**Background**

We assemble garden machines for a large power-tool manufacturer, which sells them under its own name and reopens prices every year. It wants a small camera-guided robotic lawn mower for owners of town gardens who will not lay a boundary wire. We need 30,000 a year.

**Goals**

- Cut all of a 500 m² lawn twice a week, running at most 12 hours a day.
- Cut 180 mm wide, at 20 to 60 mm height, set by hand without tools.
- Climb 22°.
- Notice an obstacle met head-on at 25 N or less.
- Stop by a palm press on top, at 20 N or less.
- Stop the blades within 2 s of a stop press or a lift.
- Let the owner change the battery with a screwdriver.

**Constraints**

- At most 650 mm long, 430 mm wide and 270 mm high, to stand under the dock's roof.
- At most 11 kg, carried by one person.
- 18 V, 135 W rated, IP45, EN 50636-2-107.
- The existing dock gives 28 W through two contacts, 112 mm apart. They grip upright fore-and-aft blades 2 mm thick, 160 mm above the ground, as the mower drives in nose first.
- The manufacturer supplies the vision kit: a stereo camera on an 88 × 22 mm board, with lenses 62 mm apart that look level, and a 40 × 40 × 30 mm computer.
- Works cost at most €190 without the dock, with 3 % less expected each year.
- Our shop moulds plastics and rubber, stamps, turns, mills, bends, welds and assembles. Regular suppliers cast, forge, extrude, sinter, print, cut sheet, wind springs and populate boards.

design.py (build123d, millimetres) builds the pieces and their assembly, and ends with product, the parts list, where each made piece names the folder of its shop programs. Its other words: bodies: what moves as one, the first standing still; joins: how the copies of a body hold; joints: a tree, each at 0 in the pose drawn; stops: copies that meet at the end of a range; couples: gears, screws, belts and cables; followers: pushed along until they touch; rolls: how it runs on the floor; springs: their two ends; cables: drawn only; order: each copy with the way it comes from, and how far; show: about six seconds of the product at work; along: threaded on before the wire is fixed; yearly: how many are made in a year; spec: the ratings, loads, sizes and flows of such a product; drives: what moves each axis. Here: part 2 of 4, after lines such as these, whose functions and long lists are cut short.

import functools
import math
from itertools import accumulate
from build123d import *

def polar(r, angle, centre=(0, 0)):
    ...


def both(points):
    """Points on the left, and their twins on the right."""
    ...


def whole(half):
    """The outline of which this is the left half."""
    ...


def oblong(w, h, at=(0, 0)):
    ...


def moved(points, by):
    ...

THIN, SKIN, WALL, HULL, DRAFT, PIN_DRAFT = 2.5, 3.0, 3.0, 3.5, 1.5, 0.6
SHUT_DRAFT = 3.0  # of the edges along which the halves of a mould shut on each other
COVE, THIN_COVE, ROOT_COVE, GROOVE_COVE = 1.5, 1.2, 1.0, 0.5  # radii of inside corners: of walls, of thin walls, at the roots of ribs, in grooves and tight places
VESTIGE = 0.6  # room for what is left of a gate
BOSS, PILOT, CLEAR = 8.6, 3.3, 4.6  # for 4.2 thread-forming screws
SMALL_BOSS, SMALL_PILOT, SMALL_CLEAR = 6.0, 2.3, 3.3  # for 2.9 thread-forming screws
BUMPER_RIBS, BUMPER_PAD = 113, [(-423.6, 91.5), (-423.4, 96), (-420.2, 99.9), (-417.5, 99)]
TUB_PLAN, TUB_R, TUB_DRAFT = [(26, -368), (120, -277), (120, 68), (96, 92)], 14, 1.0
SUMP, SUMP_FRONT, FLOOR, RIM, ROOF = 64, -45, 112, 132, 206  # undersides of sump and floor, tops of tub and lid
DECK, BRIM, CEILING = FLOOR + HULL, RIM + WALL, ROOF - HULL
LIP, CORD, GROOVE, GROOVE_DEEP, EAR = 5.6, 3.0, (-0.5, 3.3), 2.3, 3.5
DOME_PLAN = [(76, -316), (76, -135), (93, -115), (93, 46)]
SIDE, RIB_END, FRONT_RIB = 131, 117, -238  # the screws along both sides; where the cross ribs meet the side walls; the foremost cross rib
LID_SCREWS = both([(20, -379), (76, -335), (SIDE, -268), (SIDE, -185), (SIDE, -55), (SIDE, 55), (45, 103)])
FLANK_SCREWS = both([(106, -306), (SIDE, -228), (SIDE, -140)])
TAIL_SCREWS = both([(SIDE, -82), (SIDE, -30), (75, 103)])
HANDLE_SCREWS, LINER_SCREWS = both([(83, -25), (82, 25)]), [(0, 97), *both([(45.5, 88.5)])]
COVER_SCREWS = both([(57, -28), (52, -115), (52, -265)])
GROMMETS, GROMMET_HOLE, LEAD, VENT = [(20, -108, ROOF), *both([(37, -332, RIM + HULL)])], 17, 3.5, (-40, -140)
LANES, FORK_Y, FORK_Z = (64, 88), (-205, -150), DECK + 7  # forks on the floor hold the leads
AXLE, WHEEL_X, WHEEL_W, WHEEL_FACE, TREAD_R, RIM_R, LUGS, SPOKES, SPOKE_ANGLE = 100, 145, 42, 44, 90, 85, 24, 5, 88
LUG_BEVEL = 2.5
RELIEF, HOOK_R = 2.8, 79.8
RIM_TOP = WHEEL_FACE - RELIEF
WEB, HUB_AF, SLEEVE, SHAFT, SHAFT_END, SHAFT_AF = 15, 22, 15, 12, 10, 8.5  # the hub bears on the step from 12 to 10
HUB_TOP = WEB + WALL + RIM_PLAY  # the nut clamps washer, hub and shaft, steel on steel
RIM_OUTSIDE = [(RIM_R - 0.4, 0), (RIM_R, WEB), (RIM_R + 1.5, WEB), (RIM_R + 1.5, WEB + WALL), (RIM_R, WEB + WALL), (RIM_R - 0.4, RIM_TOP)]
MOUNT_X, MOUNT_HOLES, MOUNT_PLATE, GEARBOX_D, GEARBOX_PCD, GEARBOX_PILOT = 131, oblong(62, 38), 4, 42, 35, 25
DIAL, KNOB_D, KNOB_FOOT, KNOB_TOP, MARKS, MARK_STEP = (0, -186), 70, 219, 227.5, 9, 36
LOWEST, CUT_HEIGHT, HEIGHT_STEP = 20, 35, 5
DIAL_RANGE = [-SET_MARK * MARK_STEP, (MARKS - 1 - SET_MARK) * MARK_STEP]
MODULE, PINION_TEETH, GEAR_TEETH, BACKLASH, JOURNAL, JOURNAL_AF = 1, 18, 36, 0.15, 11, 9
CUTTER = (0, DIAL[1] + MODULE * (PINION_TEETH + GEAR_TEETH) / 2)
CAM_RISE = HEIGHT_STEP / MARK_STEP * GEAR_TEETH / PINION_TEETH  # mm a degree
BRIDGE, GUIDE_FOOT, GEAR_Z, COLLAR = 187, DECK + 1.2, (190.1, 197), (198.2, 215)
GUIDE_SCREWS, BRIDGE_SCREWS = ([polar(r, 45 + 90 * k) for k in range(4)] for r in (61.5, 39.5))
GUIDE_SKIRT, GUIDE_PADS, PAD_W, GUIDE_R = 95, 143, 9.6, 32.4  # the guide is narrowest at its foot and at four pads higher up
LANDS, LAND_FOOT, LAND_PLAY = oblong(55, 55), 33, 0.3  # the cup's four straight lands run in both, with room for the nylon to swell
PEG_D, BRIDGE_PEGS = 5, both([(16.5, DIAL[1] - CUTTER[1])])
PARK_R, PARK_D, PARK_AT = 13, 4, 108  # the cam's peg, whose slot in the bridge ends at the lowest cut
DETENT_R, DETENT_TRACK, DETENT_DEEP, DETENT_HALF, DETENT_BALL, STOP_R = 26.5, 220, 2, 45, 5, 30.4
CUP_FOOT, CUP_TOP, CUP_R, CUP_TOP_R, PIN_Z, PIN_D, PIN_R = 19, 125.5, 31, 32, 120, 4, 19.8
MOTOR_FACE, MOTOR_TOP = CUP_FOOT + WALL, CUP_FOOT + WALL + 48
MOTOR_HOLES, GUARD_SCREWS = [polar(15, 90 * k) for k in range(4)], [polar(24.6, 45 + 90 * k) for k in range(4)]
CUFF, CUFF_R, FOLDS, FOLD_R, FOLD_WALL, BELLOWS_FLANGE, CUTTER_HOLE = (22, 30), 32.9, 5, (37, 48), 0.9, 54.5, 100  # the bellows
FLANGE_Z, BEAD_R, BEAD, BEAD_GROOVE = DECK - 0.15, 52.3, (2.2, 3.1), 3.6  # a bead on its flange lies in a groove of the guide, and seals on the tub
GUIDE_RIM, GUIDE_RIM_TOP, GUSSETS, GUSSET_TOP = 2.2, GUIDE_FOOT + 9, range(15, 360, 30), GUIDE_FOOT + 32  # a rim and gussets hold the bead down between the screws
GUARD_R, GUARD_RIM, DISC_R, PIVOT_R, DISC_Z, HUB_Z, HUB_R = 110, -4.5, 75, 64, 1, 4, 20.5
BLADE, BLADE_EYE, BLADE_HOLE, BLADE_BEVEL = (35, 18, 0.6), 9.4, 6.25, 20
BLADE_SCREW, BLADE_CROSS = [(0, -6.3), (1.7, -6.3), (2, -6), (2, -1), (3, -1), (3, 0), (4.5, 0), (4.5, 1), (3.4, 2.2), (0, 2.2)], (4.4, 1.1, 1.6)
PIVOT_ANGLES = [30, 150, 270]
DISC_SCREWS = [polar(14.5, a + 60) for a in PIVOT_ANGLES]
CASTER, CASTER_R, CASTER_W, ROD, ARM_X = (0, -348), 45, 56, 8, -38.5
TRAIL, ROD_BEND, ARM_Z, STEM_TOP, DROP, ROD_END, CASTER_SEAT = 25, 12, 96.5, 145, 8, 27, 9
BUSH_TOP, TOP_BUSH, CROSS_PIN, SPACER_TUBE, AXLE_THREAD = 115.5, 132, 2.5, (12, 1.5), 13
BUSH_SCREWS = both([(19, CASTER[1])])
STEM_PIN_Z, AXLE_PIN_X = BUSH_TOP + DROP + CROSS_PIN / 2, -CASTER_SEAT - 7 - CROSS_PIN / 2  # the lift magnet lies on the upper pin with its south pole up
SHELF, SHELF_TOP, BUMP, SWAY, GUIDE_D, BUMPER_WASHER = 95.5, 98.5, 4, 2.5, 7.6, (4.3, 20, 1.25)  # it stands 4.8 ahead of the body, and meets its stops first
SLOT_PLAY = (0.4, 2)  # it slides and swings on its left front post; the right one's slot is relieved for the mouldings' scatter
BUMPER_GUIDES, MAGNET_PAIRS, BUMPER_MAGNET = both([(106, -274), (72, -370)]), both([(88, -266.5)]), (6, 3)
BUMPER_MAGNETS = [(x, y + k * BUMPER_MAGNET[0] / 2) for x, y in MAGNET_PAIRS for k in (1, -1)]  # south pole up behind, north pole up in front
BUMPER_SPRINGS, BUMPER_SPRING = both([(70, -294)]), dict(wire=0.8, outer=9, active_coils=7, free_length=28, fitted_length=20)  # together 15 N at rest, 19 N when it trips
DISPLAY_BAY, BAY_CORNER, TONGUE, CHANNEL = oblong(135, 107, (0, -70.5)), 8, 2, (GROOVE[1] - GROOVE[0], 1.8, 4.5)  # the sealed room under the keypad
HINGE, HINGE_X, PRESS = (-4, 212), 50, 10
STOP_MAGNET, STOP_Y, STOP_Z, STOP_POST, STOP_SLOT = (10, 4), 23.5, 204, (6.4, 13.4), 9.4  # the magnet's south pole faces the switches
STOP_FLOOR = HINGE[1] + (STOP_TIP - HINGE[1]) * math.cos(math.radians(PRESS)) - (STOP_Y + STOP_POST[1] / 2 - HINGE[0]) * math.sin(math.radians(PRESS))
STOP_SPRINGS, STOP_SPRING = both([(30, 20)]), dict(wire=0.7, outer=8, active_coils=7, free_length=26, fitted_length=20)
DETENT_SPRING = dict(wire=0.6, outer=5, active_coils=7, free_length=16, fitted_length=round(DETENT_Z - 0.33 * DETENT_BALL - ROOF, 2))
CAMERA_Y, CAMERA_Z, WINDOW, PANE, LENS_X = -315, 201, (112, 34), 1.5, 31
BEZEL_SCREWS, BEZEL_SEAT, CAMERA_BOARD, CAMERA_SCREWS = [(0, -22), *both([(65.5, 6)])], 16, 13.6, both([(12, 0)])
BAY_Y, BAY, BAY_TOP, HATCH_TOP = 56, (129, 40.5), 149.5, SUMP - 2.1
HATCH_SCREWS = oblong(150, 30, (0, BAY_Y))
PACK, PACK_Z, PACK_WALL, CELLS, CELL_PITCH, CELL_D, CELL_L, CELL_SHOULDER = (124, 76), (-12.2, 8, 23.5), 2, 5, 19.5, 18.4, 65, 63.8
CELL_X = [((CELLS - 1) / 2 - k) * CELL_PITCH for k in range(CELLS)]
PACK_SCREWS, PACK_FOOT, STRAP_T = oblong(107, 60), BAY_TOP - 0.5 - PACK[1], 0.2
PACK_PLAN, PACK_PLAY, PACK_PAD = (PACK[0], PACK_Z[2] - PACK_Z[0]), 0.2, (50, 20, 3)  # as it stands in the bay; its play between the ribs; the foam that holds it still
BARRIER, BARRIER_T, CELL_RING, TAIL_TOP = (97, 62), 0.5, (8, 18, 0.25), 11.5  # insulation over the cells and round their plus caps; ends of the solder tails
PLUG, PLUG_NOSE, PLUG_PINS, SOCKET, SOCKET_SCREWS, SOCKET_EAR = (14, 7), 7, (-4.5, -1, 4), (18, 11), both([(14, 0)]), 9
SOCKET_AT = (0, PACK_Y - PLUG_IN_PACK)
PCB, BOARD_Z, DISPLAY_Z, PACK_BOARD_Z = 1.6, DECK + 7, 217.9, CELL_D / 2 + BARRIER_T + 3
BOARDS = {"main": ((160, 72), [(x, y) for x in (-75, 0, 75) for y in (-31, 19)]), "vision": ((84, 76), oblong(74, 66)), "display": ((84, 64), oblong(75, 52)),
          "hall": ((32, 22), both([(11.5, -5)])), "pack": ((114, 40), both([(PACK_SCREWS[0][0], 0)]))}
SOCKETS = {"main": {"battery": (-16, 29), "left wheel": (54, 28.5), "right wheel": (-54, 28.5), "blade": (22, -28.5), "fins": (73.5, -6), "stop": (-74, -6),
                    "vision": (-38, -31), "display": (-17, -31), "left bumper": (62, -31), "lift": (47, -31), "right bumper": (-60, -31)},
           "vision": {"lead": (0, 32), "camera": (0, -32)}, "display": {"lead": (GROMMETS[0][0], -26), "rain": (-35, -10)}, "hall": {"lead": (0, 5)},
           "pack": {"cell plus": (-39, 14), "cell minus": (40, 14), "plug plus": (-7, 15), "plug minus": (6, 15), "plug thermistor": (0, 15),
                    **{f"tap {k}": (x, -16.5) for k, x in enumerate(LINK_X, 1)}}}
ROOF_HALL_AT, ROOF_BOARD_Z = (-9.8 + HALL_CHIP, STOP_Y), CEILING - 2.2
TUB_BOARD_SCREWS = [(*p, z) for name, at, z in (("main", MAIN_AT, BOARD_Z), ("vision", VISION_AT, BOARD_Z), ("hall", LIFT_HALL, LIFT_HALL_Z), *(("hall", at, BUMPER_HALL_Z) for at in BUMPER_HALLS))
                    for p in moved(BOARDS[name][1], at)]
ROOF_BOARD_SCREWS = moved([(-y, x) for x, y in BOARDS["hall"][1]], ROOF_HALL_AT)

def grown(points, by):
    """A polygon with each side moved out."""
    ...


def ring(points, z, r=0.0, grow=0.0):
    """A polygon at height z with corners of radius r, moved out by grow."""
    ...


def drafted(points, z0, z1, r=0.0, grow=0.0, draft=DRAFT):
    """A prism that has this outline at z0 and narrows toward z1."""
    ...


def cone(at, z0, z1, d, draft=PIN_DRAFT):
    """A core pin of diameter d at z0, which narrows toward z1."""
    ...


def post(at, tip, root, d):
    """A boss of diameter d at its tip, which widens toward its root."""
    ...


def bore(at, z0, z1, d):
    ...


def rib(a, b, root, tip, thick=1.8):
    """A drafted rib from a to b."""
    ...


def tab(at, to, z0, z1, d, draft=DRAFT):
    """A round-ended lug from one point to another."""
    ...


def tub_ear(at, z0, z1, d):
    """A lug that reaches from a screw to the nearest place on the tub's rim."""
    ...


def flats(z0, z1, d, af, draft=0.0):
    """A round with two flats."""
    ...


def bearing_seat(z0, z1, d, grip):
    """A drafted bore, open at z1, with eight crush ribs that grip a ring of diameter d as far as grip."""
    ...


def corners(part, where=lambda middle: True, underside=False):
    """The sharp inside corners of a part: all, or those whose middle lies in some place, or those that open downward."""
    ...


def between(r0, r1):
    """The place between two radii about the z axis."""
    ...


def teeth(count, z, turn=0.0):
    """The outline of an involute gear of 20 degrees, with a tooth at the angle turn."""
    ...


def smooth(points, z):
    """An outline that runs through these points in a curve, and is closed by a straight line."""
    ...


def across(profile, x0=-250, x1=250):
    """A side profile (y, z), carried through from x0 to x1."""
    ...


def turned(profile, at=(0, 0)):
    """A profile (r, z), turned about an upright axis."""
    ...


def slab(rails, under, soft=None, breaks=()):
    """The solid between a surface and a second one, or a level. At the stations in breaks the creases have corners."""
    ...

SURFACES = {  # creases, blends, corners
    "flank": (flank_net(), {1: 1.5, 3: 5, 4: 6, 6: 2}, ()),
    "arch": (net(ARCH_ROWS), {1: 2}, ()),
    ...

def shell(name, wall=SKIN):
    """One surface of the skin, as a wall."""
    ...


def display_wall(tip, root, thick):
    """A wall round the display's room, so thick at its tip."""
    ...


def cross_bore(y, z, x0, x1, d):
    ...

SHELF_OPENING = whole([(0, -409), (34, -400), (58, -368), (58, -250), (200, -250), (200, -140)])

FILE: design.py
def bumper_ribs():
    """The ribs on the slope of the bumper, evenly spaced round the nose."""
    foot, head = (Edge.make_spline(rail[3:-3]) for rail in SURFACES["bumper"][0][1:])
    ribs = []
    for k in range(BUMPER_RIBS):
        a = foot.position_at(0.012 + 0.976 * k / (BUMPER_RIBS - 1))
        side = foot.tangent_at(0.012 + 0.976 * k / (BUMPER_RIBS - 1))
        b = head.closest_points(Vertex(a))[0]
        way = (b - a).normalized()
        out = side.cross(way).normalized() * math.copysign(1, side.cross(way).Z)
        if abs(a.X) < 11:  # they end at the pad in the middle
            b = a + way * 15
        corners = [a + way * 0.9 - out, a + way * 3.3 + out * 0.9, b - way * 1.8 + out * 0.9, b - way * 0.8 - out]
        ribs.append(Solid.extrude(Face(Wire.make_polygon([p - side * 1.2 for p in corners])), side * 2.4))
    return ribs


def bumper_shelf(z0, z1, grow=0.0):
    outline = [tuple(p + (q - p) * 0.72)[:2] for p, q in zip(*(rail[3:-3] for rail in SURFACES["bumper"][0][1:]))]
    return Solid.extrude(Face(smooth(grown(outline, grow - 2.4), z0)), (0, 0, z1 - z0))


def guide_window(at):
    """Lets the bumper go back and sideways on a rear post. The V centres it at rest, and turns a push on a flank into a move back on that side."""
    places = whole([(0, 0), (SWAY, -SWAY), (SWAY, -BUMP)])
    return drafted(moved(places, at), SHELF - 1, SHELF_TOP + 1, 0.02, GUIDE_D / 2 + 0.03, 0)


def make_bumper():
    wide, high = BUMPER_MAGNET
    with BuildPart() as bumper:
        add(shell("bumper", HULL))
        add(bumper_shelf(SHELF, SHELF_TOP) - drafted(SHELF_OPENING, SHELF - 1, SHELF_TOP + 1, draft=0))
        fillet(corners(bumper.part, lambda p: abs(p.Z - SHELF) < 0.1, True), COVE)
        fillet(corners(bumper.part, lambda p: p.Z < SHELF - 2), COVE)
        add([guide_window(at) for at in BUMPER_GUIDES[:2]], mode=Mode.SUBTRACT)
        add([tab((x, y), (x, y - BUMP), SHELF - 1, SHELF_TOP + 1, GUIDE_D + play, 0) for (x, y), play in zip(BUMPER_GUIDES[2:], SLOT_PLAY)], mode=Mode.SUBTRACT)
        pairs = (BUMPER_MAGNETS[:2], BUMPER_MAGNETS[2:])  # a post for each pair of magnets, and a trough for each spring
        add([tab(*pair, FLOOR - 1, SHELF_TOP - 1, wide + 3.6, -PIN_DRAFT) for pair in pairs])
        add([drafted(oblong(14.4, 17, (x, y + 6)), SHELF_TOP - 1, FLOOR - 1.5, draft=PIN_DRAFT) for x, y in BUMPER_SPRINGS])
        fillet(corners(bumper.part, lambda p: abs(p.Z - SHELF_TOP) < 0.01 and abs(p.X) < BUMPER_GUIDES[0][0] and p.Y > CASTER[1]), GROOVE_COVE)
        for pair in pairs:
            add([tab(*pair, FLOOR - 1 - high, FLOOR - 1, wide + 0.15, 0), tab(*pair, FLOOR - 1, SHELF_TOP, wide - 1.2, PIN_DRAFT)], mode=Mode.SUBTRACT)
        add([bore(at, SHELF - 1, SHELF_TOP + 1, 10) for at in LID_SCREWS[2:6]], mode=Mode.SUBTRACT)  # a driver reaches the lid's screws
        add([drafted(oblong(9.5, 20, (x, y + 10)), SHELF_TOP, FLOOR, draft=-PIN_DRAFT) for x, y in BUMPER_SPRINGS], mode=Mode.SUBTRACT)
        add(bumper_ribs())
        add(across(BUMPER_PAD) & drafted(whole([(8.2, -425), (10.6, -416)]), 90, 101))
    return bumper.part


# ---------------------------------------------------------------- tub and lid
MOUNTS = [Location(Plane((side * MOUNT_X, 0, AXLE), x_dir=(0, side, 0), z_dir=(side, 0, 0))) for side in (1, -1)]
MOUNT_DEEP = MOUNT_X - TUB_PLAN[1][0] + 2


def tub_body(depth=0.0, guards=()):
    plan = drafted(whole(TUB_PLAN), RIM, SUMP + depth, TUB_R, -depth, TUB_DRAFT)
    return plan - (across([(-400, FLOOR + depth), (SUMP_FRONT + depth, FLOOR + depth), (SUMP_FRONT + depth + 1, 60), (-400, 60)]) - guards)


def bay(grow=0.0):
    return drafted(oblong(*BAY, (0, BAY_Y)), SUMP, BAY_TOP + grow, 3, grow, PIN_DRAFT)


def bay_ribs():
    """They lead the pack onto its socket."""
    (w, d), foot = (size / 2 + PACK_PLAY for size in PACK_PLAN), BAY_TOP - 45
    ends = both([(w, 0, w + 3, 0), *((35, s * d, 35, s * (d + 3)) for s in (1, -1))])
    lead_in = drafted(oblong(2 * w, 2 * d, (0, BAY_Y)), foot + 12, foot, draft=-10)
    return [rib((x, BAY_Y + y), (math.copysign(u, x), BAY_Y + v), BAY_TOP + 1, foot, 2.4) - lead_in for x, y, u, v in ends]


def groove(z0, z1):
    inner, outer = (drafted(whole(TUB_PLAN), z0, z1, TUB_R, g, 0) for g in GROOVE)
    return outer - inner


def make_tub():
    plan = whole(TUB_PLAN)
    guards = [rib((x, -243), (x, SUMP_FRONT + 4), FLOOR + 1, SUMP - 1, 2 * HULL) for x in (RIB_END + 2.5, -RIB_END - 2.5)]  # the sides run down beside the disc
    with BuildPart() as tub:
        add([tub_body(0, guards), drafted(plan, RIM, RIM - GROOVE_DEEP - THIN, TUB_R, LIP)])
        fillet(corners(tub.part, lambda p: p.Z > DECK), COVE)
        # ribs under the floor
        add([rib((-RIB_END, y), (RIB_END, y), FLOOR + 1, FLOOR - 22, 2.6) for y in (FRONT_RIB, -212, -106, -75)])
        add([rib((x, FRONT_RIB), (x, SUMP_FRONT + 2), FLOOR + 1, FLOOR - 22, 2.6) for x in (-88, -58, 58, 88)])
        fillet(corners(tub.part), THIN_COVE)
        add(tub_body(HULL), mode=Mode.SUBTRACT)
        fillet(corners(tub.part, lambda p: p.Y > SUMP_FRONT + 2 or p.Z > FLOOR + 1), COVE)
        # two walls across the sump, ribs on its floor, and the battery bay
        add([rib((-RIB_END, y), (RIB_END, y), SUMP + 1, DECK, 2.8) for y in (-32, 27)])
        add([rib((x, -32), (x, 27), SUMP + 1, SUMP + 13, 2.4) for x in (-90, -54, -18, 18, 54, 90)] + [bay(WALL)])
        add(bay(), mode=Mode.SUBTRACT)
        fillet(corners(tub.part, lambda p: p.Y > SUMP_FRONT + 2), THIN_COVE)
        add(groove(RIM - GROOVE_DEEP, RIM), mode=Mode.SUBTRACT)
        fillet(corners(tub.part, lambda p: p.Z > RIM - EAR), GROOVE_COVE)
        # ears for the lid's screws, and a tube and four bosses for each gearmotor
        ears = [tub_ear(at, RIM, RIM - EAR, 12) for at in LID_SCREWS] + [tub_ear(at, RIM, RIM - EAR, 22) for at in BUMPER_GUIDES[2:]]
        spokes = [rib(polar(24, math.degrees(math.atan2(y, x))), (0.9 * x, 0.9 * y), -MOUNT_DEEP, -1, 2.2) for x, y in MOUNT_HOLES]
        housing = [post((0, 0), 0, -MOUNT_DEEP, GEARBOX_D + 8.6), *(post(at, 0, -MOUNT_DEEP, BOSS) for at in MOUNT_HOLES), *spokes]
        add([ear - drafted(plan, RIM, DECK, TUB_R, LIP - 1, 0) for ear in ears] + [s.moved(mount) for mount in MOUNTS for s in housing])
        bores = [cone((0, 0), 0, -20, GEARBOX_D + 2), *(cone(at, 0, -11.5, PILOT) for at in MOUNT_HOLES)]
        add([s.moved(mount) for mount in MOUNTS for s in bores] + [bore(at, RIM - EAR, RIM, CLEAR) for at in LID_SCREWS], mode=Mode.SUBTRACT)
        # seats of the hatch, the pack and its socket
        socket = moved(SOCKET_SCREWS, SOCKET_AT)
        seats = [*(post(at, SUMP + 15, SUMP + 1, BOSS) for at in HATCH_SCREWS), *bay_ribs(), *(post(at, BAY_TOP + SOCKET_EAR, BAY_TOP + 1, SMALL_BOSS) for at in socket)]
        holes = [*(cone(at, SUMP, SUMP + 12.5, PILOT) for at in HATCH_SCREWS), *(cone(at, BAY_TOP + SOCKET_EAR, BAY_TOP + 2, SMALL_PILOT) for at in socket),
                 drafted(oblong(*SOCKET, SOCKET_AT), BAY_TOP, BAY_TOP + WALL, grow=0.15, draft=0)]
        # seat of the cutter module
        seats += [s for at in moved(GUIDE_SCREWS, CUTTER) for s in (post(at, GUIDE_FOOT, DECK - 1, BOSS), post(at, FLOOR - 10, FLOOR + 1, BOSS))]
        holes += [cone(CUTTER, FLOOR, DECK, CUTTER_HOLE), *(cone(at, GUIDE_FOOT, FLOOR - 7.5, PILOT) for at in moved(GUIDE_SCREWS, CUTTER))]
        # closed tower of the caster, with a dimple that clears the upper bush's gate
        seats += [turned([(0, FLOOR + 1), (13.7, FLOOR + 1), (13.3, TOP_BUSH + 2.5), (10, TOP_BUSH + 3), (9.8, STEM_TOP + 5), (0, STEM_TOP + 5)], CASTER),
                  *(post(at, FLOOR + 14, FLOOR + 1, BOSS) for at in BUSH_SCREWS)]
        holes += [cone(CASTER, FLOOR, TOP_BUSH, 21.4), cone(CASTER, TOP_BUSH, STEM_TOP + 2, 14), cone(CASTER, STEM_TOP + 2, STEM_TOP + 2 + VESTIGE, 4, 20),
                  *(cone(at, FLOOR, FLOOR + 11.5, PILOT) for at in BUSH_SCREWS)]
        # guides of the bumper, each with a shoulder, and abutments of its springs
        for (x, y), root in zip(BUMPER_GUIDES, (FLOOR + 1, FLOOR + 1, RIM - 1, RIM - 1)):
            seats += [post((x, y), SHELF - 0.2, root, GUIDE_D), rib((x - 10, y), (x + 10, y), root, SHELF_TOP + 0.1, 2.4)]
        seats += [rib((x, y), (x, FRONT_RIB), FLOOR + 1, SHELF_TOP + 1, 2.4) for x, y in BUMPER_GUIDES[:2]]  # the rear posts stop the bumper, and lean on the cross rib
        for x, y in moved(BUMPER_SPRINGS, (0, BUMPER_SPRING["fitted_length"] + 1.2)):
            seats += [rib((x - 4.5 - SWAY, y), (x + 4.5 + SWAY, y), FLOOR + 1, SHELF_TOP + 0.5, 2.6), rib((x, y), (x, y + 10), FLOOR + 1, SHELF_TOP + 1, 2)]
        holes += [cone(at, SHELF - 0.2, FLOOR - 1, PILOT) for at in BUMPER_GUIDES] + [cone(at, RIM, FLOOR + 1.5, 4.4) for at in BUMPER_GUIDES[2:]]
        # seats of the boards, and forks for the leads
        seats += [post(at, z, DECK - 1, SMALL_BOSS) for *at, z in TUB_BOARD_SCREWS] + [post(at, z - 10, FLOOR + 1, SMALL_BOSS) for *at, z in TUB_BOARD_SCREWS if z < BOARD_Z]
        seats += [post((x + side * (LEAD + 3) / 2, y), FORK_Z + 3, DECK - 1, 3) for x, y in both([(x, y) for x in LANES for y in FORK_Y]) for side in (1, -1)]
        holes += [cone(at, z, min(z - 7.5, DECK - 0.5), SMALL_PILOT) for *at, z in TUB_BOARD_SCREWS]
        add(seats)
        add(holes, mode=Mode.SUBTRACT)
        roots = corners(tub.part, lambda p: round(p.Z, 2) in (FLOOR, DECK) and p.Y > CASTER[1] + 15)
        fillet([edge for edge in roots if edge.is_closed], ROOT_COVE)
    return tub.part


def cord(path):
    """A silicone cord, glued into a loop."""
    with BuildPart() as seal:
        sweep(Face(Wire.make_circle(CORD / 2, Plane(path @ 0, z_dir=path % 0))), path)
    return seal.part


def make_lid_seal():
    return cord(ring(whole(TUB_PLAN), RIM - GROOVE_DEEP / 2, TUB_R, sum(GROOVE) / 2))


def make_display_seal():
    return cord(ring(DISPLAY_BAY, ROOF + GROOVE_DEEP / 2, BAY_CORNER))


CAMERA_PLACE = Pos(0, CAMERA_Y, CAMERA_Z) * Rot(90, 0, 0)


def lid_rooms(depth=0.0):
    """The dome, the camera box, the step over the battery and the cap over the caster."""
    foot = RIM if depth else RIM + 1
    levels = [(71.5 - depth, -280, 165), (71 - depth, -281, 210.5 - depth / 2), (57 - depth / 3, -282, 219 - depth)]
    camera = Solid.make_loft([ring(whole([(w, CAMERA_Y + depth * (1.12 + 0.003 * (z - 165))), (w, back - depth)]), z) for w, back, z in levels], ruled=True)
    return [drafted(whole(DOME_PLAN), foot, ROOF - depth, 7.5 if depth else 4.5, -depth), camera, drafted(oblong(146, 58, (0, 57)), foot, BAY_TOP + 20 - depth, 8, -depth),
            cone(CASTER, foot, STEM_TOP + 9.5 - depth, 36 - 2 * depth, 2)]


def hinge_lugs():
    return [drafted(oblong(5, 10, (x, HINGE[0])), ROOF - 1, HINGE[1] + 4, draft=PIN_DRAFT) for x in (HINGE_X + 4.5, -HINGE_X - 4.5)]


def stop_slot(grow=0.0):
    """The paddle's magnet dips into this slot beside the switches. It is open to the rear, so that rain washes it out."""
    return drafted(oblong(STOP_SLOT, 40, (0, STOP_Y + 9)), ROOF, STOP_FLOOR - grow, 2, grow)


def camera_holes(deep=7.0):
    return [s.moved(CAMERA_PLACE) for s in (drafted(oblong(50, 12, (0, -3)), 1, -deep, 4, draft=0), *(bore(at, 1, -deep, 4) for at in BEZEL_SCREWS))]


def make_lid():
    plan, detent, pegs, (wide, wall, high) = whole(TUB_PLAN), polar(DETENT_R, 270, DIAL), moved(BRIDGE_PEGS, CUTTER), CHANNEL
    unswept = drafted([DIAL, *(polar(60, 180 + a, DIAL) for a in DIAL_RANGE)], ROOF - 1, DETENT_TRACK + 3, grow=-0.75, draft=PIN_DRAFT)
    tongue, (dome, _, step, cap) = TUB_PLAN[1][0] - HULL - 1.6, lid_rooms(-COVE - 0.5)
    with BuildPart() as lid:
        add([drafted(plan, RIM, BRIM, TUB_R, LIP), drafted(plan, BRIM, RIM + HULL, TUB_R, -7)])
        add([drafted(plan, BRIM, RIM + HULL, TUB_R, 1) & room for room in (dome, step, cap)])
        add(lid_rooms())
        fillet(corners(lid.part, lambda p: BRIM + 0.4 < p.Z < BAY_TOP + 21), COVE)
        fillet(corners(lid.part, lambda p: p.Z > CEILING and abs(p.X) < 1), COVE)
        for room, above in zip(lid_rooms(HULL), (CEILING, CEILING - 30, BAY_TOP, STEM_TOP)):
            add(room.fillet(COVE, [e for e in room.edges() if (e @ 0.5).Z > above - 0.1]), mode=Mode.SUBTRACT)
        add([rib((-w, y), (w, y), ROOF - 1, ROOF - 14, 2) for w, y in ((89.5, -8), (89.5, -45), (89.5, -85), (72.5, -232), (72.5, -276))])
        add([rib((x, -276), (x, 43), ROOF - 1, ROOF - 14, 2) for x in (66, -66)])
        fillet(corners(lid.part, lambda p: ROOF - 15 < p.Z < CEILING + 0.1 and p.Y > -280), ROOT_COVE)
        # tongues that stiffen it over the seal, the channel for the display's seal, and the stop paddle's slot
        add([*(rib((x, -270), (x, 60), RIM + 1, RIM - 10, 2.4) for x in (tongue, -tongue)), display_wall(ROOF + high, ROOF - 1, wide + 2 * wall), stop_slot(2.4) & lid_rooms(HULL / 2)[0]])
        add([display_wall(ROOF, ROOF + high, wide), stop_slot()], mode=Mode.SUBTRACT)
        fillet(corners(lid.part, lambda p: p.Z < RIM + 1 or (p.Z > ROOF - 1 and p.Y > DIAL[1]) or (abs(p.X) < STOP_SLOT and p.Y > 0 and p.Z > BRIDGE)), GROOVE_COVE)
        # two sockets that take the bridge's pegs before the gears meet, and the dial's bearing, its detent and its stop
        add([*(post(at, BRIDGE + WALL + 0.5, ROOF - 1, PEG_D + 4.4) for at in pegs),
             post(DIAL, COLLAR[1], ROOF - 1, 19), post(DIAL, COLLAR[0], ROOF - 1, 16.6), post(detent, DETENT_TRACK - 0.6, ROOF - 1, 9.4),
             turned([(STOP_R - 1.5, ROOF - 1), (STOP_R + 1.5, ROOF - 1), (STOP_R + 1.1, DETENT_TRACK + 3), (STOP_R - 1.1, DETENT_TRACK + 3)], DIAL) & unswept])
        fillet(corners(lid.part, lambda p: math.dist(DIAL, (p.X, p.Y)) < 40), ROOT_COVE)
        holes = [turned([(0, BRIDGE), (PEG_D / 2 + 0.7, BRIDGE), (PEG_D / 2 + 0.7, BRIDGE + WALL + 0.5), (PEG_D / 2 + 0.1, BRIDGE + WALL + 1.3), (PEG_D / 2 - 0.02, CEILING), (0, CEILING)], at) for at in pegs]
        holes += [post(DIAL, *COLLAR[::-1], JOURNAL + 0.2), bore(DIAL, COLLAR[1] - 3.3, COLLAR[1], JOURNAL + 4), cone(detent, ROOF, DETENT_TRACK, 5.2, -PIN_DRAFT)]
        # ears and bosses along the brim; holes for the covers' screws, with flat seats for the handle's, and for leads, vent and camera
        seats = [tub_ear(at, RIM, BRIM, 12) for at in LID_SCREWS + FLANK_SCREWS + TAIL_SCREWS] + [post(at, RIM + 16, BRIM - 1, BOSS) for at in LID_SCREWS]
        holes += [cone(at, RIM, RIM + 13.7, PILOT) for at in LID_SCREWS] + [bore(at, RIM, BRIM, CLEAR) for at in FLANK_SCREWS + TAIL_SCREWS]
        holes += [bore(at, CEILING, ROOF, CLEAR) for at in COVER_SCREWS + HANDLE_SCREWS] + [cone(at, CEILING - 3, CEILING, BOSS + 0.2) for at in HANDLE_SCREWS]
        holes += [*(bore(at, z - HULL, z, GROMMET_HOLE) for *at, z in GROMMETS), bore(VENT, CEILING, ROOF, 8), *camera_holes()]
        # the stop paddle's hinge, spring pegs and sensor
        seats += [*hinge_lugs(), *(post(at, ROOF + 5, ROOF - 1, 6.2) for at in STOP_SPRINGS)]
        seats += [post(at, tip, ROOF - 2, SMALL_BOSS) for at in ROOF_BOARD_SCREWS for tip in (ROOF_BOARD_Z, ROOF_BOARD_Z + 10)]
        holes += [cross_bore(*HINGE, -60, 60, 3), *(cone(at, ROOF + 5, ROOF, 3) for at in STOP_SPRINGS)]
        holes += [cone(at, ROOF_BOARD_Z, ROOF_BOARD_Z + 7.5, SMALL_PILOT) for at in ROOF_BOARD_SCREWS]
        add(seats)
        add(holes, mode=Mode.SUBTRACT)
    return lid.part


# ---------------------------------------------------------------- drive wheels
def make_drive_flange():
    """Carries the gearbox, a support bearing and the shaft seal."""
    with BuildPart() as flange:
        add(drafted(oblong(76, 52), 0, MOUNT_PLATE, 7))
        add(post((0, 0), 14, 1, 29.2))
        add([rib(polar(14, a), polar(35, a), 1, 8, 2.2) for a in (-15, 15, 165, 195)])
        add([bore((0, 0), 0, 2, GEARBOX_PILOT + 0.1), bore((0, 0), 0, 4, 20.5), bearing_seat(3.5, 9.5, 24, 9.2), post((0, 0), 9.5, 14, 25)], mode=Mode.SUBTRACT)
        add(turned([(22.3, 0), (25, 0), (25, 1.5), (22.3, 1.5)]), mode=Mode.SUBTRACT)  # O-ring 45 x 2
        with Locations(Plane.XY.offset(MOUNT_PLATE)):
            with Locations(*MOUNT_HOLES):
                Hole(CLEAR / 2)
            with PolarLocations(GEARBOX_PCD / 2, 4, 45):
                Hole(1.7)
    return flange.part


def hexagon(af):
    return [polar(af / math.sqrt(3), 60 * k) for k in range(6)]


def make_wheel_hub():
    with BuildPart() as hub:
        add(drafted(hexagon(HUB_AF), 0.5, WEB, 1, draft=0))
        add(bore((0, 0), WEB, HUB_TOP, SLEEVE + 2))
        add(flats(0, HUB_TOP, SHAFT_END + 0.1, SHAFT_AF + 0.1), mode=Mode.SUBTRACT)
    return hub.part

def make_wheel_rim():
    mid = WEB + WALL / 2
    with BuildPart() as rim:
        add(turned([*RIM_OUTSIDE, (RIM_R - 3.2, RIM_TOP), (RIM_R - 3.5, WEB + WALL), (SLEEVE / 2 + 1.1, WEB + WALL), (SLEEVE / 2 + 1.1, WEB), (RIM_R - 3.5, WEB), (RIM_R - 3.2, 0)]))
        add(drafted(hexagon(HUB_AF + 7), mid, 2, 3, draft=PIN_DRAFT))
        add([rib(polar(13.5, a), polar(RIM_R - 2, a), mid, 2, 2.6) for a in range(15, 360, 30)])
        add([rib(polar(20, a), polar(RIM_R - 2, a), mid, 27, 2.6) for a in range(15, 360, 30)])
        add(turned([(48.9, 2), (51.1, 2), (51.3, mid), (51.1, 27), (48.9, 27), (48.7, mid)]))
        fillet(corners(rim.part, between(0, RIM_R - 1)), ROOT_COVE)
        add([drafted(hexagon(HUB_AF + 0.1), WEB, 0, 0.8, draft=-PIN_DRAFT), bore((0, 0), WEB, WEB + WALL, SLEEVE + 2.2)], mode=Mode.SUBTRACT)
        with BuildSketch(Plane.XY.offset(WEB)):  # windows for the cover's hooks
            with PolarLocations(HOOK_R - 1.9, 4):
                Rectangle(4, 11)
        extrude(amount=WALL, mode=Mode.SUBTRACT)
    return rim.part


def make_tread():
    mid, pitch = WHEEL_W / 2, 360 / LUGS
    lug = lambda z, less: ring([(TREAD_R - 2, -2.9 + less), (TREAD_R + 3, -1.6 + less), (AXLE - 2 * less, -1 + less), (AXLE - 2 * less, 1 - less), (TREAD_R + 3, 1.6 - less), (TREAD_R - 2, 2.9 - less)], z)
    rows = [Solid.make_loft([lug(mid, 0), lug(z, 0.2)], ruled=True) for z in (WHEEL_W, 0)]
    with BuildPart() as tread:
        add(turned([(RIM_R - 0.4, 0), (TREAD_R - 0.3, 0), (TREAD_R, mid), (TREAD_R - 0.3, WHEEL_W), (RIM_R, WHEEL_W), (RIM_R - 0.1, RIM_TOP), (RIM_R - 1, RIM_TOP), (RIM_R - 1, 1)]))
        add([row.rotate(Axis.Z, pitch * (k + j / 2)) for j, row in enumerate(rows) for k in range(LUGS)])
        add(turned([(AXLE - LUG_BEVEL, WHEEL_W), (AXLE + 1, WHEEL_W), (AXLE + 1, WHEEL_W - LUG_BEVEL - 1)]), mode=Mode.SUBTRACT)
        add(turned([*RIM_OUTSIDE, (RIM_R - 3, RIM_TOP), (RIM_R - 3, 0)]), mode=Mode.SUBTRACT)
    return tread.part


def wheel_relief(r):
    """The face of the wheel cover: a ring, a dish, a five-spoke star and a pocket beside each spoke."""
    spun = lambda points, k: [tuple(Vector(*p).rotate(Axis.Z, 360 * k / SPOKES))[:2] for p in points]
    dish = turned([(0, 20), (r, 20), (r, WHEEL_FACE), (79, WHEEL_FACE), (77.5, WHEEL_FACE - 1), (76.5, WHEEL_FACE - 1), (72.5, WHEEL_FACE - 5), (0, WHEEL_FACE - 5)])
    star = [p for k in range(SPOKES) for p in spun([(25, -7), (75, -1.6), (75, 1.6), (25, 7)], k)]
    star = Solid.make_loft([ring(star, WHEEL_FACE - 6, 0, 6.5), ring(star, WHEEL_FACE + 3.5, 0, -0.8)], ruled=True)
    star &= turned([(0, 20), (79.5, 20), (79.5, WHEEL_FACE - 1.6), (26, WHEEL_FACE + 2.4), (0, WHEEL_FACE + 3)])
    pocket = [(29, -14.5), (70.5, -10), (66, -27), (34, -35), (25, -21)]
    return (dish + star) - [Solid.make_loft([ring(spun(pocket, k), WHEEL_FACE - 5), ring(spun(pocket, k), WHEEL_FACE - 8.5, 0, -3.2)], ruled=True) for k in range(SPOKES)]


def make_wheel_cover():
    hook = [(HOOK_R - 2.2, WHEEL_FACE - 2), (HOOK_R, WHEEL_FACE - 2), (HOOK_R, WEB - 0.1), (HOOK_R + 0.8, WEB - 0.1), (HOOK_R + 0.8, WEB - 0.8), (HOOK_R - 0.6, WEB - 4), (HOOK_R - 1.8, WEB - 4)]
    hook = across(hook, -5, 5)
    with BuildPart() as cover:
        add(wheel_relief(RIM_R - 0.4))
        add(wheel_relief(RIM_R + 2).translate((0, 0, -RELIEF)), mode=Mode.SUBTRACT)
        add([hook.rotate(Axis.Z, 90 * k) for k in range(4)])
    return cover.part


# ---------------------------------------------------------------- cutter and its lift
def tooth_lead_in(count, end, way):
    """Bevels the teeth at the end that meets the other gear as the lid comes down."""
    tip = MODULE * (count / 2 + 1)
    return turned([(tip - 2 * MODULE, end), (tip + MODULE, end), (tip + MODULE, end + way * 1.5 * MODULE)])


def make_pinion():
    with BuildPart() as pinion:
        extrude(teeth(PINION_TEETH, GEAR_Z[0] + 0.3, 90), COLLAR[0] - GEAR_Z[0] - 0.4, dir=(0, 0, 1))
        add(tooth_lead_in(PINION_TEETH, GEAR_Z[0] + 0.3, 1), mode=Mode.SUBTRACT)
        add(turned([(0, BRIDGE), (JOURNAL / 2 - 0.6, BRIDGE), (JOURNAL / 2, BRIDGE + 0.8), (JOURNAL / 2, GEAR_Z[1]), (0, GEAR_Z[1])]))
        add([post((0, 0), COLLAR[1] + 0.2, GEAR_Z[1], JOURNAL), flats(COLLAR[1], 221, JOURNAL - 0.02, JOURNAL_AF, PIN_DRAFT)])
        add([cone((0, 0), BRIDGE, 213, 7.6), cone((0, 0), 221, 212, SMALL_CLEAR + 0.1)], mode=Mode.SUBTRACT)
    return pinion.part


def make_height_gear():
    with BuildPart() as gear:
        extrude(teeth(GEAR_TEETH, GEAR_Z[0], 270 + 180 / GEAR_TEETH), GEAR_Z[1] - GEAR_Z[0], dir=(0, 0, 1))
        add(tooth_lead_in(GEAR_TEETH, GEAR_Z[1], -1), mode=Mode.SUBTRACT)
        add(turned([(8.3, GEAR_Z[1] - WALL), (14.2, GEAR_Z[1] - WALL), (14.4, GEAR_Z[0]), (8.1, GEAR_Z[0])]), mode=Mode.SUBTRACT)
        fillet(corners(gear.part, underside=True), THIN_COVE)
        add(flats(*GEAR_Z, JOURNAL + 0.1, JOURNAL_AF + 0.1, DRAFT), mode=Mode.SUBTRACT)
    return gear.part


def ramp(r0, r1, a0, a1, lower):
    """The two edges of one of the cam's helical ramps, or of a face so far below it."""
    under_pin = CUT_HEIGHT + PIN_Z - PIN_D / 2 * math.hypot(1, math.degrees(CAM_RISE) / (PIN_R + 0.4))
    angles = [a0 + (a1 - a0) * k / 16 for k in range(17)]
    return [[Vector(*polar(r, a), under_pin + CAM_RISE * a - lower) for a in angles] for r in (r0, r1)]


RAMP = [a * PINION_TEETH / GEAR_TEETH + more for a, more in zip(DIAL_RANGE, (-8, 9))]


def under_ramps(lower):
    edges, wider = (ramp(10, r, RAMP[0] - 1, RAMP[0] + 170, lower) for r in (30, 37))
    foot = [[Vector(p.X, p.Y, 122).rotate(Axis.Z, 0.7 * k) for k, p in enumerate(edge)] for edge in wider]
    return [slab(edges, foot).rotate(Axis.Z, a) for a in (0, 180)]


def make_height_cam():
    top = BRIDGE - 0.15
    with BuildPart() as cam:
        add(turned([(17, 127), (19.4, 127), (18.6, top), (0, top), (0, top - THIN), (16.2, top - THIN)]))
        fillet(corners(cam.part), COVE)
        fillet(cam.edges().filter_by(GeomType.CIRCLE).group_by(Axis.Z)[-1], COVE + THIN)
        for room in under_ramps(1.5):
            add(room, mode=Mode.SUBTRACT)
        add([slab(ramp(17.4, 26.5, *RAMP, 0), ramp(17.4, 26.5, *RAMP, 3)).rotate(Axis.Z, a) for a in (0, 180)])
        fillet([e for e in corners(cam.part, between(18, 20)) if e.length > 40], ROOT_COVE)
        add([bore((0, 0), top - 1, GEAR_Z[0], JOURNAL), flats(GEAR_Z[0], GEAR_Z[1] - 0.05, JOURNAL, JOURNAL_AF, DRAFT)])
        add(cone((0, 0), GEAR_Z[1], top - THIN, PILOT), mode=Mode.SUBTRACT)
        add(cone(polar(PARK_R, PARK_AT), top - 1, BRIDGE + WALL - 0.3, PARK_D))
    return cam.part


def make_bridge():
    pinion, top = (0, DIAL[1] - CUTTER[1]), BRIDGE + WALL
    lowest, highest = (PARK_AT - a * PINION_TEETH / GEAR_TEETH for a in DIAL_RANGE)
    with BuildPart() as bridge:
        with BuildSketch(Plane.XY.offset(BRIDGE)):
            Circle(38)
            with Locations(*BRIDGE_SCREWS):
                Circle(6)
                Circle(CLEAR / 2, mode=Mode.SUBTRACT)
            with Locations((0, 0), pinion):
                Circle(JOURNAL / 2 + 0.1, mode=Mode.SUBTRACT)
            SlotArc(Edge.make_circle(PARK_R, start_angle=highest - 4, end_angle=lowest - 1), PARK_D + 0.6, mode=Mode.SUBTRACT)
        extrude(amount=WALL)
        add([turned([(0, top), (PEG_D / 2, top), (PEG_D / 2 - 0.1, CEILING - 3.5), (1, CEILING - 0.5), (0, CEILING - 0.5)], at) for at in BRIDGE_PEGS])
        add([cone(at, BRIDGE, top + 4, 2.4) for at in BRIDGE_PEGS], mode=Mode.SUBTRACT)
    return bridge.part


def pad_lanes(top):
    """The cross in which the guide's bore narrows upward to its pads."""
    one, other = (drafted(oblong(2 * GUIDE_R + 12, PAD_W), GUIDE_SKIRT, top, draft=SHUT_DRAFT).rotate(Axis.Z, a) for a in (45, 135))
    return one + other


def make_guide():
    flange, root = BELLOWS_FLANGE + 0.8, GUIDE_R + 2
    slope = turned([(0, GUIDE_FOOT), (BEAD_R, GUIDE_FOOT), (BEAD_R, GUIDE_RIM_TOP), (BEAD_R - 3, GUIDE_RIM_TOP), (root, GUSSET_TOP), (0, GUSSET_TOP)])
    gusset = rib((root, 0), (BEAD_R, 0), GUIDE_FOOT + 1, GUSSET_TOP, 2) & slope
    with BuildPart() as guide:
        add(turned([(GUIDE_R, GUIDE_SKIRT), (GUIDE_R + 2.7, GUIDE_SKIRT), (GUIDE_R + 3, GUIDE_FOOT), (flange, GUIDE_FOOT), (flange, GUIDE_FOOT + WALL),
                    (GUIDE_R + 4, GUIDE_FOOT + WALL), (GUIDE_R + 3.3, BRIDGE), (GUIDE_R + 1.1, BRIDGE)]))
        add(pad_lanes(GUIDE_PADS + 2) & bore((0, 0), GUIDE_SKIRT, BRIDGE, 2 * GUIDE_R + 3))
        add(pad_lanes(GUIDE_PADS + 2) & turned([(0, GUIDE_SKIRT), (GUIDE_R + 0.6, GUIDE_SKIRT), (GUIDE_R, GUIDE_PADS), (GUIDE_R + 0.8, GUIDE_PADS + 2), (0, GUIDE_PADS + 2)]), mode=Mode.SUBTRACT)
        add([tab(at, (0.8 * at[0], 0.8 * at[1]), GUIDE_FOOT, GUIDE_FOOT + WALL, 12, 0) for at in GUIDE_SCREWS])
        add([post(at, BRIDGE, GUIDE_FOOT + 1, BOSS) for at in BRIDGE_SCREWS])
        add(post((0, 0), GUIDE_RIM_TOP, GUIDE_FOOT + 1, 2 * BEAD_R + GUIDE_RIM) - cone((0, 0), GUIDE_RIM_TOP, GUIDE_FOOT + 1, 2 * BEAD_R - GUIDE_RIM))
        add([gusset.rotate(Axis.Z, a) for a in GUSSETS])
        add(cone((0, 0), GUIDE_FOOT, DECK + GROOVE_DEEP, 2 * BEAD_R + BEAD_GROOVE, DRAFT) - cone((0, 0), GUIDE_FOOT, DECK + GROOVE_DEEP, 2 * BEAD_R - BEAD_GROOVE, -DRAFT), mode=Mode.SUBTRACT)
        fillet(corners(guide.part, lambda p: between(GUIDE_R + 2, flange - 1)(p) and abs(p.Z - DECK - GROOVE_DEEP) > 0.1), ROOT_COVE)
        fillet(corners(guide.part, between(BEAD_R - BEAD_GROOVE, flange), underside=True), GROOVE_COVE)
        add([s for at in BRIDGE_SCREWS for s in (cone(at, BRIDGE, BRIDGE - 14, PILOT), cone(at, GUIDE_FOOT, BRIDGE - 16.5, 5.8))], mode=Mode.SUBTRACT)
        add([bore(at, GUIDE_FOOT, GUIDE_FOOT + WALL, CLEAR) for at in GUIDE_SCREWS], mode=Mode.SUBTRACT)
        add(drafted(oblong(80, 9.3), LOWEST + PIN_Z - 4.5 - 0.3, BRIDGE, draft=-PIN_DRAFT), mode=Mode.SUBTRACT)  # slots for the cup's keys
        add(drafted(oblong(10, 20, (0, CUP_R)), DECK + 7, BRIDGE, draft=-PIN_DRAFT), mode=Mode.SUBTRACT)  # for the motor's lead
    return guide.part


def lead_slot(reach, top):
    """The motor's lead leaves the cup through it."""
    return drafted(oblong(9, 20, (0, reach - 10)), CUFF[1] + 18, top, draft=-SHUT_DRAFT)


def make_motor_cup():
    with BuildPart() as cup:
        add(turned([(11.1, CUP_FOOT), (CUP_R, CUP_FOOT), (CUP_TOP_R, CUP_TOP), (CUP_TOP_R - WALL, CUP_TOP), (CUP_R - WALL, CUP_FOOT + WALL), (11.1, CUP_FOOT + WALL)]))
        add((drafted(LANDS, LAND_FOOT, CUP_TOP, draft=0) & bore((0, 0), LAND_FOOT, CUP_TOP, 2 * (GUIDE_R - LAND_PLAY))) - bore((0, 0), LAND_FOOT, CUP_TOP, 2 * CUP_R - 2))
        add([drafted([(s * x, y) for x, y in ((CUP_R - 1, -4.5), (CUP_R + 5, -4.43), (CUP_R + 5, 4.43), (CUP_R - 1, 4.5))], PIN_Z - 4.5, CUP_TOP, draft=0) for s in (1, -1)])  # keys
        add([tab(at, (1.08 * at[0], 1.08 * at[1]), CUP_FOOT + 2, CUP_FOOT + 13, SMALL_BOSS, PIN_DRAFT) for at in GUARD_SCREWS])
        add([cone(at, CUP_FOOT, CUP_FOOT + 11, SMALL_PILOT) for at in GUARD_SCREWS] + [bore(at, CUP_FOOT, CUP_FOOT + WALL, 3.4) for at in MOTOR_HOLES], mode=Mode.SUBTRACT)
        add([cross_bore(0, PIN_Z, -40, 40, PIN_D), lead_slot(CUP_R + 10, CUP_TOP)], mode=Mode.SUBTRACT)
        add(turned([(17.8, MOTOR_FACE), (17.8, MOTOR_FACE - 1.15), (19.85, MOTOR_FACE - 1.15), (19.85, MOTOR_FACE)]), mode=Mode.SUBTRACT)  # O-ring 36 x 1.5
    return cup.part


def inside_folds(grow=0.0):
    """All that lies within the middle of the bellows' folded wall."""
    foot, (neck, crest) = CUT_HEIGHT + CUFF[1] + 2.5, FOLD_R
    pitch = (DECK - foot) / FOLDS
    wave = [(r, foot + (k + half) * pitch) for k in range(FOLDS) for r, half in ((neck, 0), (crest, 0), (crest, 0.5), (neck, 0.5))]
    outline = ring([(10, foot - 20), (CUFF_R, foot - 20), (CUFF_R, foot), *wave[1:], (neck, DECK + 10), (10, DECK + 10)], 0, pitch / 5, grow)
    return Solid.revolve(Face(outline).rotate(Axis.X, 90), 360, Axis.Z)


def make_bellows():
    (foot, top), neck = (CUT_HEIGHT + z for z in CUFF), CUFF_R + FOLD_WALL / 2
    with BuildPart() as bellows:
        add(inside_folds(FOLD_WALL / 2) & turned([(CUP_R, foot), (BELLOWS_FLANGE, foot), (BELLOWS_FLANGE, DECK), (CUP_R, DECK)]))
        add(turned([(CUP_R, FLANGE_Z), (BELLOWS_FLANGE, FLANGE_Z), (BELLOWS_FLANGE, FLANGE_Z + FOLD_WALL), (CUP_R, FLANGE_Z + FOLD_WALL)]))
        with BuildSketch(Plane.XZ):
            with Locations((BEAD_R, FLANGE_Z)):
                SlotOverall(2 * BEAD[1], BEAD[0], rotation=90)
                Rectangle(BEAD[0], BEAD[1], align=(Align.CENTER, Align.MIN), mode=Mode.INTERSECT)
        revolve(axis=Axis.Z)
        add(inside_folds(-FOLD_WALL / 2), mode=Mode.SUBTRACT)
        add(turned([(CUP_R - 0.15, foot), (neck, foot), (neck, top), (CUP_R - 0.15, top)]))
    return bellows.part


def make_guard():
    top = CUP_FOOT
    with BuildPart() as guard:
        add(turned([(19, top), (GUARD_R - 9, top), (GUARD_R - 1, top - 8), (GUARD_R, GUARD_RIM), (GUARD_R - 2.6, GUARD_RIM), (GUARD_R - 3.8, top - 9.2), (GUARD_R - 10.2, top - WALL),
                    (33, top - WALL), (32.8, 6), (31, 6), (30.8, top - WALL), (19, top - WALL)]))
        add([rib(polar(32, a), polar(GUARD_R - 13, a), top - 1, top - 7, 2) for a in range(0, 360, 30)])
        fillet(corners(guard.part), THIN_COVE)
        add([bore(at, top - WALL, top, SMALL_CLEAR) for at in GUARD_SCREWS], mode=Mode.SUBTRACT)
    return guard.part


def motor_shaft(z0, z1, play=0.0, draft=0.0):
    return cone((0, 0), z0, z1, 8 + 2 * play, -draft) - drafted(oblong(4, 10, (5 + play, 0)), z0, CUP_FOOT + 0.5, draft=draft)


def make_blade_hub(cast=False):
    with BuildPart() as hub:
        add(turned([(2.25, HUB_Z), (HUB_R, HUB_Z), (HUB_R - 0.2, HUB_Z + 5), (8.2, HUB_Z + 5), (7, HUB_Z + 6.2), (6.7, CUP_FOOT), (2.25, CUP_FOOT)]))
        add(motor_shaft(HUB_Z + 3, CUP_FOOT, 0.01, PIN_DRAFT), mode=Mode.SUBTRACT)
        if not cast:
            add([bore(at, HUB_Z, HUB_Z + 5, 4) for at in DISC_SCREWS], mode=Mode.SUBTRACT)
    return hub.part


def make_disc():
    pivots = [polar(PIVOT_R, a) for a in PIVOT_ANGLES]
    with BuildPart() as disc:
        add(turned([(5, DISC_Z), (DISC_R, DISC_Z), (DISC_R - 0.2, 8), (DISC_R - 2.4, 8), (DISC_R - 2.6, HUB_Z), (29.4, HUB_Z), (29.3, 10), (27.5, 10), (27.4, HUB_Z), (5, HUB_Z)]))
        add(post((0, 0), HUB_Z + 3, HUB_Z, 2 * HUB_R + 4) - bearing_seat(HUB_Z, HUB_Z + 3, 2 * HUB_R, HUB_Z + 2.2))  # crush ribs centre it on the hub's rim
        add([post(at, 10, HUB_Z - 1, 10.4) for at in pivots] + [rib(polar(35, a), polar(DISC_R - 1.5, a), HUB_Z - 1, 7.5, 2) for a in range(0, 360, 60)])
        add([bore(at, DISC_Z, DISC_Z + 7, 5) for at in pivots] + [bore(at, DISC_Z, HUB_Z, 4.4) for at in DISC_SCREWS], mode=Mode.SUBTRACT)
    return disc.part


def make_blade():
    length, width, thick = BLADE
    run = thick / math.tan(math.radians(BLADE_BEVEL))
    with BuildPart() as blade:
        add(drafted(oblong(length, width, (length / 2 - BLADE_EYE, 0)), 0, thick, 0.5, draft=0))
        add([across([(s * width / 2, 0), (s * width / 2, thick), (s * (width / 2 - run), thick)]) for s in (1, -1)], mode=Mode.SUBTRACT)
        add(bore((0, 0), 0, thick, BLADE_HOLE), mode=Mode.SUBTRACT)
    return blade.part


def cross_recess():
    a, b = (size / 2 for size in BLADE_CROSS[:2])
    return [(a, -b), (a, b), (b, b), (b, a), (-b, a), (-b, b), (-a, b), (-a, -b), (-b, -b), (-b, -a), (b, -a), (b, -b)]


def make_blade_screw():
    top = BLADE_SCREW[-1][1]
    with BuildPart() as screw:
        add(turned(BLADE_SCREW))
        add(drafted(cross_recess(), top - BLADE_CROSS[2], top, draft=0), mode=Mode.SUBTRACT)  # its flanks are straight
    return screw.part


# ---------------------------------------------------------------- caster
STEM_CORNERS = [(0, 0, STEM_TOP), (0, 0, ARM_Z), (ARM_X, TRAIL, ARM_Z), (ARM_X, TRAIL, CASTER_R), (ROD_END, TRAIL, CASTER_R)]


def make_caster_stem():
    with BuildPart() as stem:
        with BuildLine() as path:
            FilletPolyline(*STEM_CORNERS, radius=ROD_BEND)
        with BuildSketch(Plane.XY.offset(STEM_TOP)):
            Circle(ROD / 2)
        sweep(path=path.line)
        add([cross_bore(0, STEM_PIN_Z, -ROD, ROD, CROSS_PIN), bore((AXLE_PIN_X, TRAIL), CASTER_R - ROD, CASTER_R + ROD, CROSS_PIN)], mode=Mode.SUBTRACT)
    return stem.part


def make_lower_bush():
    holes = moved(BUSH_SCREWS, (0, -CASTER[1]))
    with BuildPart() as bush:
        add([tab(*holes, FLOOR - WALL, FLOOR, 13, 0), bore((0, 0), FLOOR - WALL, FLOOR, 26), bore((0, 0), FLOOR, FLOOR + 2, 21.2), post((0, 0), BUSH_TOP, FLOOR, 14)])
        add([post((0, 0), BUSH_TOP, FLOOR - WALL, ROD + 0.15), *(bore(at, FLOOR - WALL, FLOOR, CLEAR) for at in holes)], mode=Mode.SUBTRACT)
        add(turned([(7.1, FLOOR), (8.9, FLOOR), (9, FLOOR + 2), (7.05, FLOOR + 2)]), mode=Mode.SUBTRACT)
    return bush.part


def make_upper_bush():
    with BuildPart() as bush:  # its closed end carries the nose
        add(cone((0, 0), TOP_BUSH, STEM_TOP + 2, 14.09))
        add(turned([(0, TOP_BUSH), (ROD / 2 + 0.7, TOP_BUSH), (ROD / 2 + 0.2, TOP_BUSH + 0.6), (ROD / 2 + 0.08, STEM_TOP), (0, STEM_TOP)]), mode=Mode.SUBTRACT)
    return bush.part


def make_caster_half():
    side, seat = CASTER_W / 2, CASTER_SEAT
    with BuildPart() as half:
        with BuildSketch(Plane.XZ):
            with BuildLine():
                Polyline((CASTER_R - 0.2, side - 15), (CASTER_R, 0), (CASTER_R - 3.4, 0), (CASTER_R - 3.6, side - 15))
                RadiusArc((CASTER_R - 3.6, side - 15), (CASTER_R - 15.2, side - 3.4), -11.6)
                Polyline((CASTER_R - 15.2, side - 3.4), (23, side - 3.4), (19.5, seat + 4.6), (14, seat + 4.6), (13.8, seat - 2.5), (9.2, seat - 2.5),
                         (9.2, seat + 7.6), (17.3, seat + 7.6), (20.8, side), (CASTER_R - 15.2, side))
                RadiusArc((CASTER_R - 15.2, side), (CASTER_R - 0.2, side - 15), 15)
            make_face()
        revolve(axis=Axis.Z)
        add([s for a in (45, 225) for s in (post(polar(31, a), 0, side - 2.5, 3.7), cone(polar(31, a), 0, -4, 3))])  # two pegs and two sockets locate the halves
        add([post(polar(31, a), 0, side - 2.5, 6.4) for a in (135, 315)])
        add([bearing_seat(seat, seat + 7.6, 22, seat + 7), *(cone(polar(31, a), 0, side - 3.5, 3.1) for a in (135, 315))], mode=Mode.SUBTRACT)
    return half.part


def make_caster_spacer():
    with BuildPart() as spacer:
        with BuildSketch():
            Circle(SPACER_TUBE[0] / 2)
            Circle(SPACER_TUBE[0] / 2 - SPACER_TUBE[1], mode=Mode.SUBTRACT)
        extrude(amount=CASTER_SEAT, both=True)
    return spacer.part


# ---------------------------------------------------------------- battery and boards
def make_hatch():
    (w, d), top = (size / 2 + PACK_PLAY + 0.9 for size in PACK_PLAN), PACK_FOOT + 7
    with BuildPart() as hatch:
        add(drafted(oblong(166, 56, (0, BAY_Y)), HATCH_TOP, HATCH_TOP - WALL, 6))
        add([post(at, SUMP, HATCH_TOP - 1, 7) for at in HATCH_SCREWS] + [rib((x, BAY_Y - d), (x, BAY_Y + d), HATCH_TOP - 1, PACK_FOOT - 0.2, 2.2) for x in (-54, -18, 18, 54)])
        add([rib((-60, y), (60, y), HATCH_TOP - 1, top) for y in (BAY_Y - d, BAY_Y + d)] + [rib((x, BAY_Y - 12), (x, BAY_Y + 12), HATCH_TOP - 1, top) for x in (w, -w)])  # they hold the pack's foot
        add(drafted(oblong(2 * w, 2 * d, (0, BAY_Y)), top, top - 3, draft=20), mode=Mode.SUBTRACT)  # their lead-in
        add([bore(at, HATCH_TOP - WALL, SUMP, CLEAR) for at in HATCH_SCREWS], mode=Mode.SUBTRACT)
    return hatch.part


def make_hatch_gasket():
    with BuildPart() as gasket:
        with BuildSketch():
            RectangleRounded(BAY[0] + 12, BAY[1] + 12, 5)
            RectangleRounded(BAY[0] + 1, BAY[1] + 1, 3, mode=Mode.SUBTRACT)
        extrude(amount=3)
    return gasket.part


def make_pack_pad():
    with BuildPart() as pad:
        with BuildSketch():
            RectangleRounded(*PACK_PAD[:2], 3)
        extrude(amount=PACK_PAD[2])
    return pad.part


def cradles(y, root, tip):
    cells = [Solid.make_cylinder(CELL_D / 2 + 0.02, 80, Plane((x, -40, 0), z_dir=(0, 1, 0))) for x in CELL_X]
    return [rib((-50.5, s * y), (50.5, s * y), root, tip, 1.6) - cells for s in (1, -1)]


def make_pack_case():
    foot, rim, _ = PACK_Z
    with BuildPart() as case:
        add(drafted(oblong(*PACK), rim, foot, 4, draft=1))
        add(drafted(oblong(26, 13, (0, -PACK[1] / 2 - 3)), rim, rim - 2.4, 3) - drafted(oblong(14, 3.5, (0, -PACK[1] / 2 - 4.5)), rim - 2.4, rim, 1.5))  # to pull it out by
        add(drafted(oblong(*PACK), rim, foot + PACK_WALL, 4, -PACK_WALL, 1), mode=Mode.SUBTRACT)
        fillet(corners(case.part, lambda p: p.Z < foot + PACK_WALL + 1), PACK_WALL / 2)
        add([rib((-50, y), (50, y), foot + 1, -5, 1.6) for y in (CELL_L / 2 + 1, -CELL_L / 2 - 1)] + cradles(18, foot + 1, -3))
        add([post(at, rim, foot + 1, SMALL_BOSS) for at in PACK_SCREWS])
        for at in BOARDS["pack"][1]:
            add(post(at, PACK_BOARD_Z, foot + 1, SMALL_BOSS))
            add([cone(at, PACK_BOARD_Z, PACK_BOARD_Z - 8, SMALL_PILOT), cone(at, foot, PACK_BOARD_Z - 9.5, 3.6)], mode=Mode.SUBTRACT)
        fillet(corners(case.part, lambda p: p.Z < foot + PACK_WALL + 0.1 and abs(p.Y) < CELL_L / 2 + 0.5), GROOVE_COVE)
        add([cone(at, rim, foot + PACK_WALL, SMALL_PILOT) for at in PACK_SCREWS], mode=Mode.SUBTRACT)
        add(drafted(oblong(PLUG[0], 6, (0, PACK[1] / 2)), rim - PLUG[1], rim, draft=-PIN_DRAFT), mode=Mode.SUBTRACT)
    return case.part


def make_pack_cover():
    _, rim, top = PACK_Z
    with BuildPart() as cover:
        add(drafted(oblong(*PACK), rim, top, 4, draft=1))
        add(drafted(oblong(*PACK), rim, top - PACK_WALL, 4, -PACK_WALL, 1), mode=Mode.SUBTRACT)
        fillet(corners(cover.part), PACK_WALL / 2)
        add([rib((x - 2.5, y), (x + 2.5, y), top - 1, CELL_D / 2 + BARRIER_T, 1.5) for x in CELL_X for y in (23, -23)])  # they hold the cells down through the barrier
        fillet(corners(cover.part), GROOVE_COVE)
        add([post(at, rim, top - 1, 8.8) for at in PACK_SCREWS])
        add([s for at in PACK_SCREWS for s in (cone(at, top, rim + 2, 6.2), bore(at, rim, rim + 2, SMALL_CLEAR))], mode=Mode.SUBTRACT)
    return cover.part


def make_pack_barrier():
    """Lies between the cells and the board's solder joints; its ears fit over the board's bosses."""
    (w, d), holes = (size / 2 for size in BARRIER), BOARDS["pack"][1]
    ear = holes[0][0] + 5.5
    with BuildPart() as barrier:
        with BuildSketch():
            add(Face(ring(whole([(w, -d), (w, -7), (ear, -7), (ear, 7), (w, 7), (w, d)]), 0, 3)))
            with Locations(*holes):
                Circle(SMALL_BOSS / 2 + 0.2, mode=Mode.SUBTRACT)
        extrude(amount=BARRIER_T)
    return barrier.part


LINK = whole([(CELL_PITCH / 2 + 3.5, -3.5), (CELL_PITCH / 2 + 3.5, 3.5), (2, 3.5), (2, TAIL_TOP)])  # with a tail for the tap's wire


def make_cell_link():
    with BuildPart() as link:
        extrude(Face(ring(LINK, 0, 1)), STRAP_T, dir=(0, 0, 1))
    return link.part


def make_cell_tab():
    with BuildPart() as strap:
        with BuildSketch():
            RectangleRounded(15, 7, 1)
        extrude(amount=STRAP_T)
    return strap.part


def bare_board(name):
    size, holes = BOARDS[name]
    with BuildPart() as board:
        with BuildSketch():
            RectangleRounded(*size, 2)
            with Locations(*holes):
                Circle(1.6, mode=Mode.SUBTRACT)
        extrude(amount=PCB)
    return board.part


def make_main_board():
    return bare_board("main")


def make_vision_board():
    return bare_board("vision")


def make_display_board():
    return bare_board("display")


def make_hall_board():
    return bare_board("hall")


def make_pack_board():
    with BuildPart() as board:
        add(bare_board("pack"))
        add([bore(at, 0, PCB, 1.6) for name, at in SOCKETS["pack"].items() if name.endswith(("plus", "minus"))], mode=Mode.SUBTRACT)  # for the heavy wires
    return board.part


def coil(spring):
    with BuildPart() as tube:
        with BuildSketch():
            Circle(spring["outer"] / 2)
            Circle(spring["outer"] / 2 - spring["wire"], mode=Mode.SUBTRACT)
        extrude(amount=spring["fitted_length"])
    return tube.part


def make_bumper_spring():
    return coil(BUMPER_SPRING)


def make_stop_spring():
    return coil(STOP_SPRING)


def make_detent_spring():
    return coil(DETENT_SPRING)
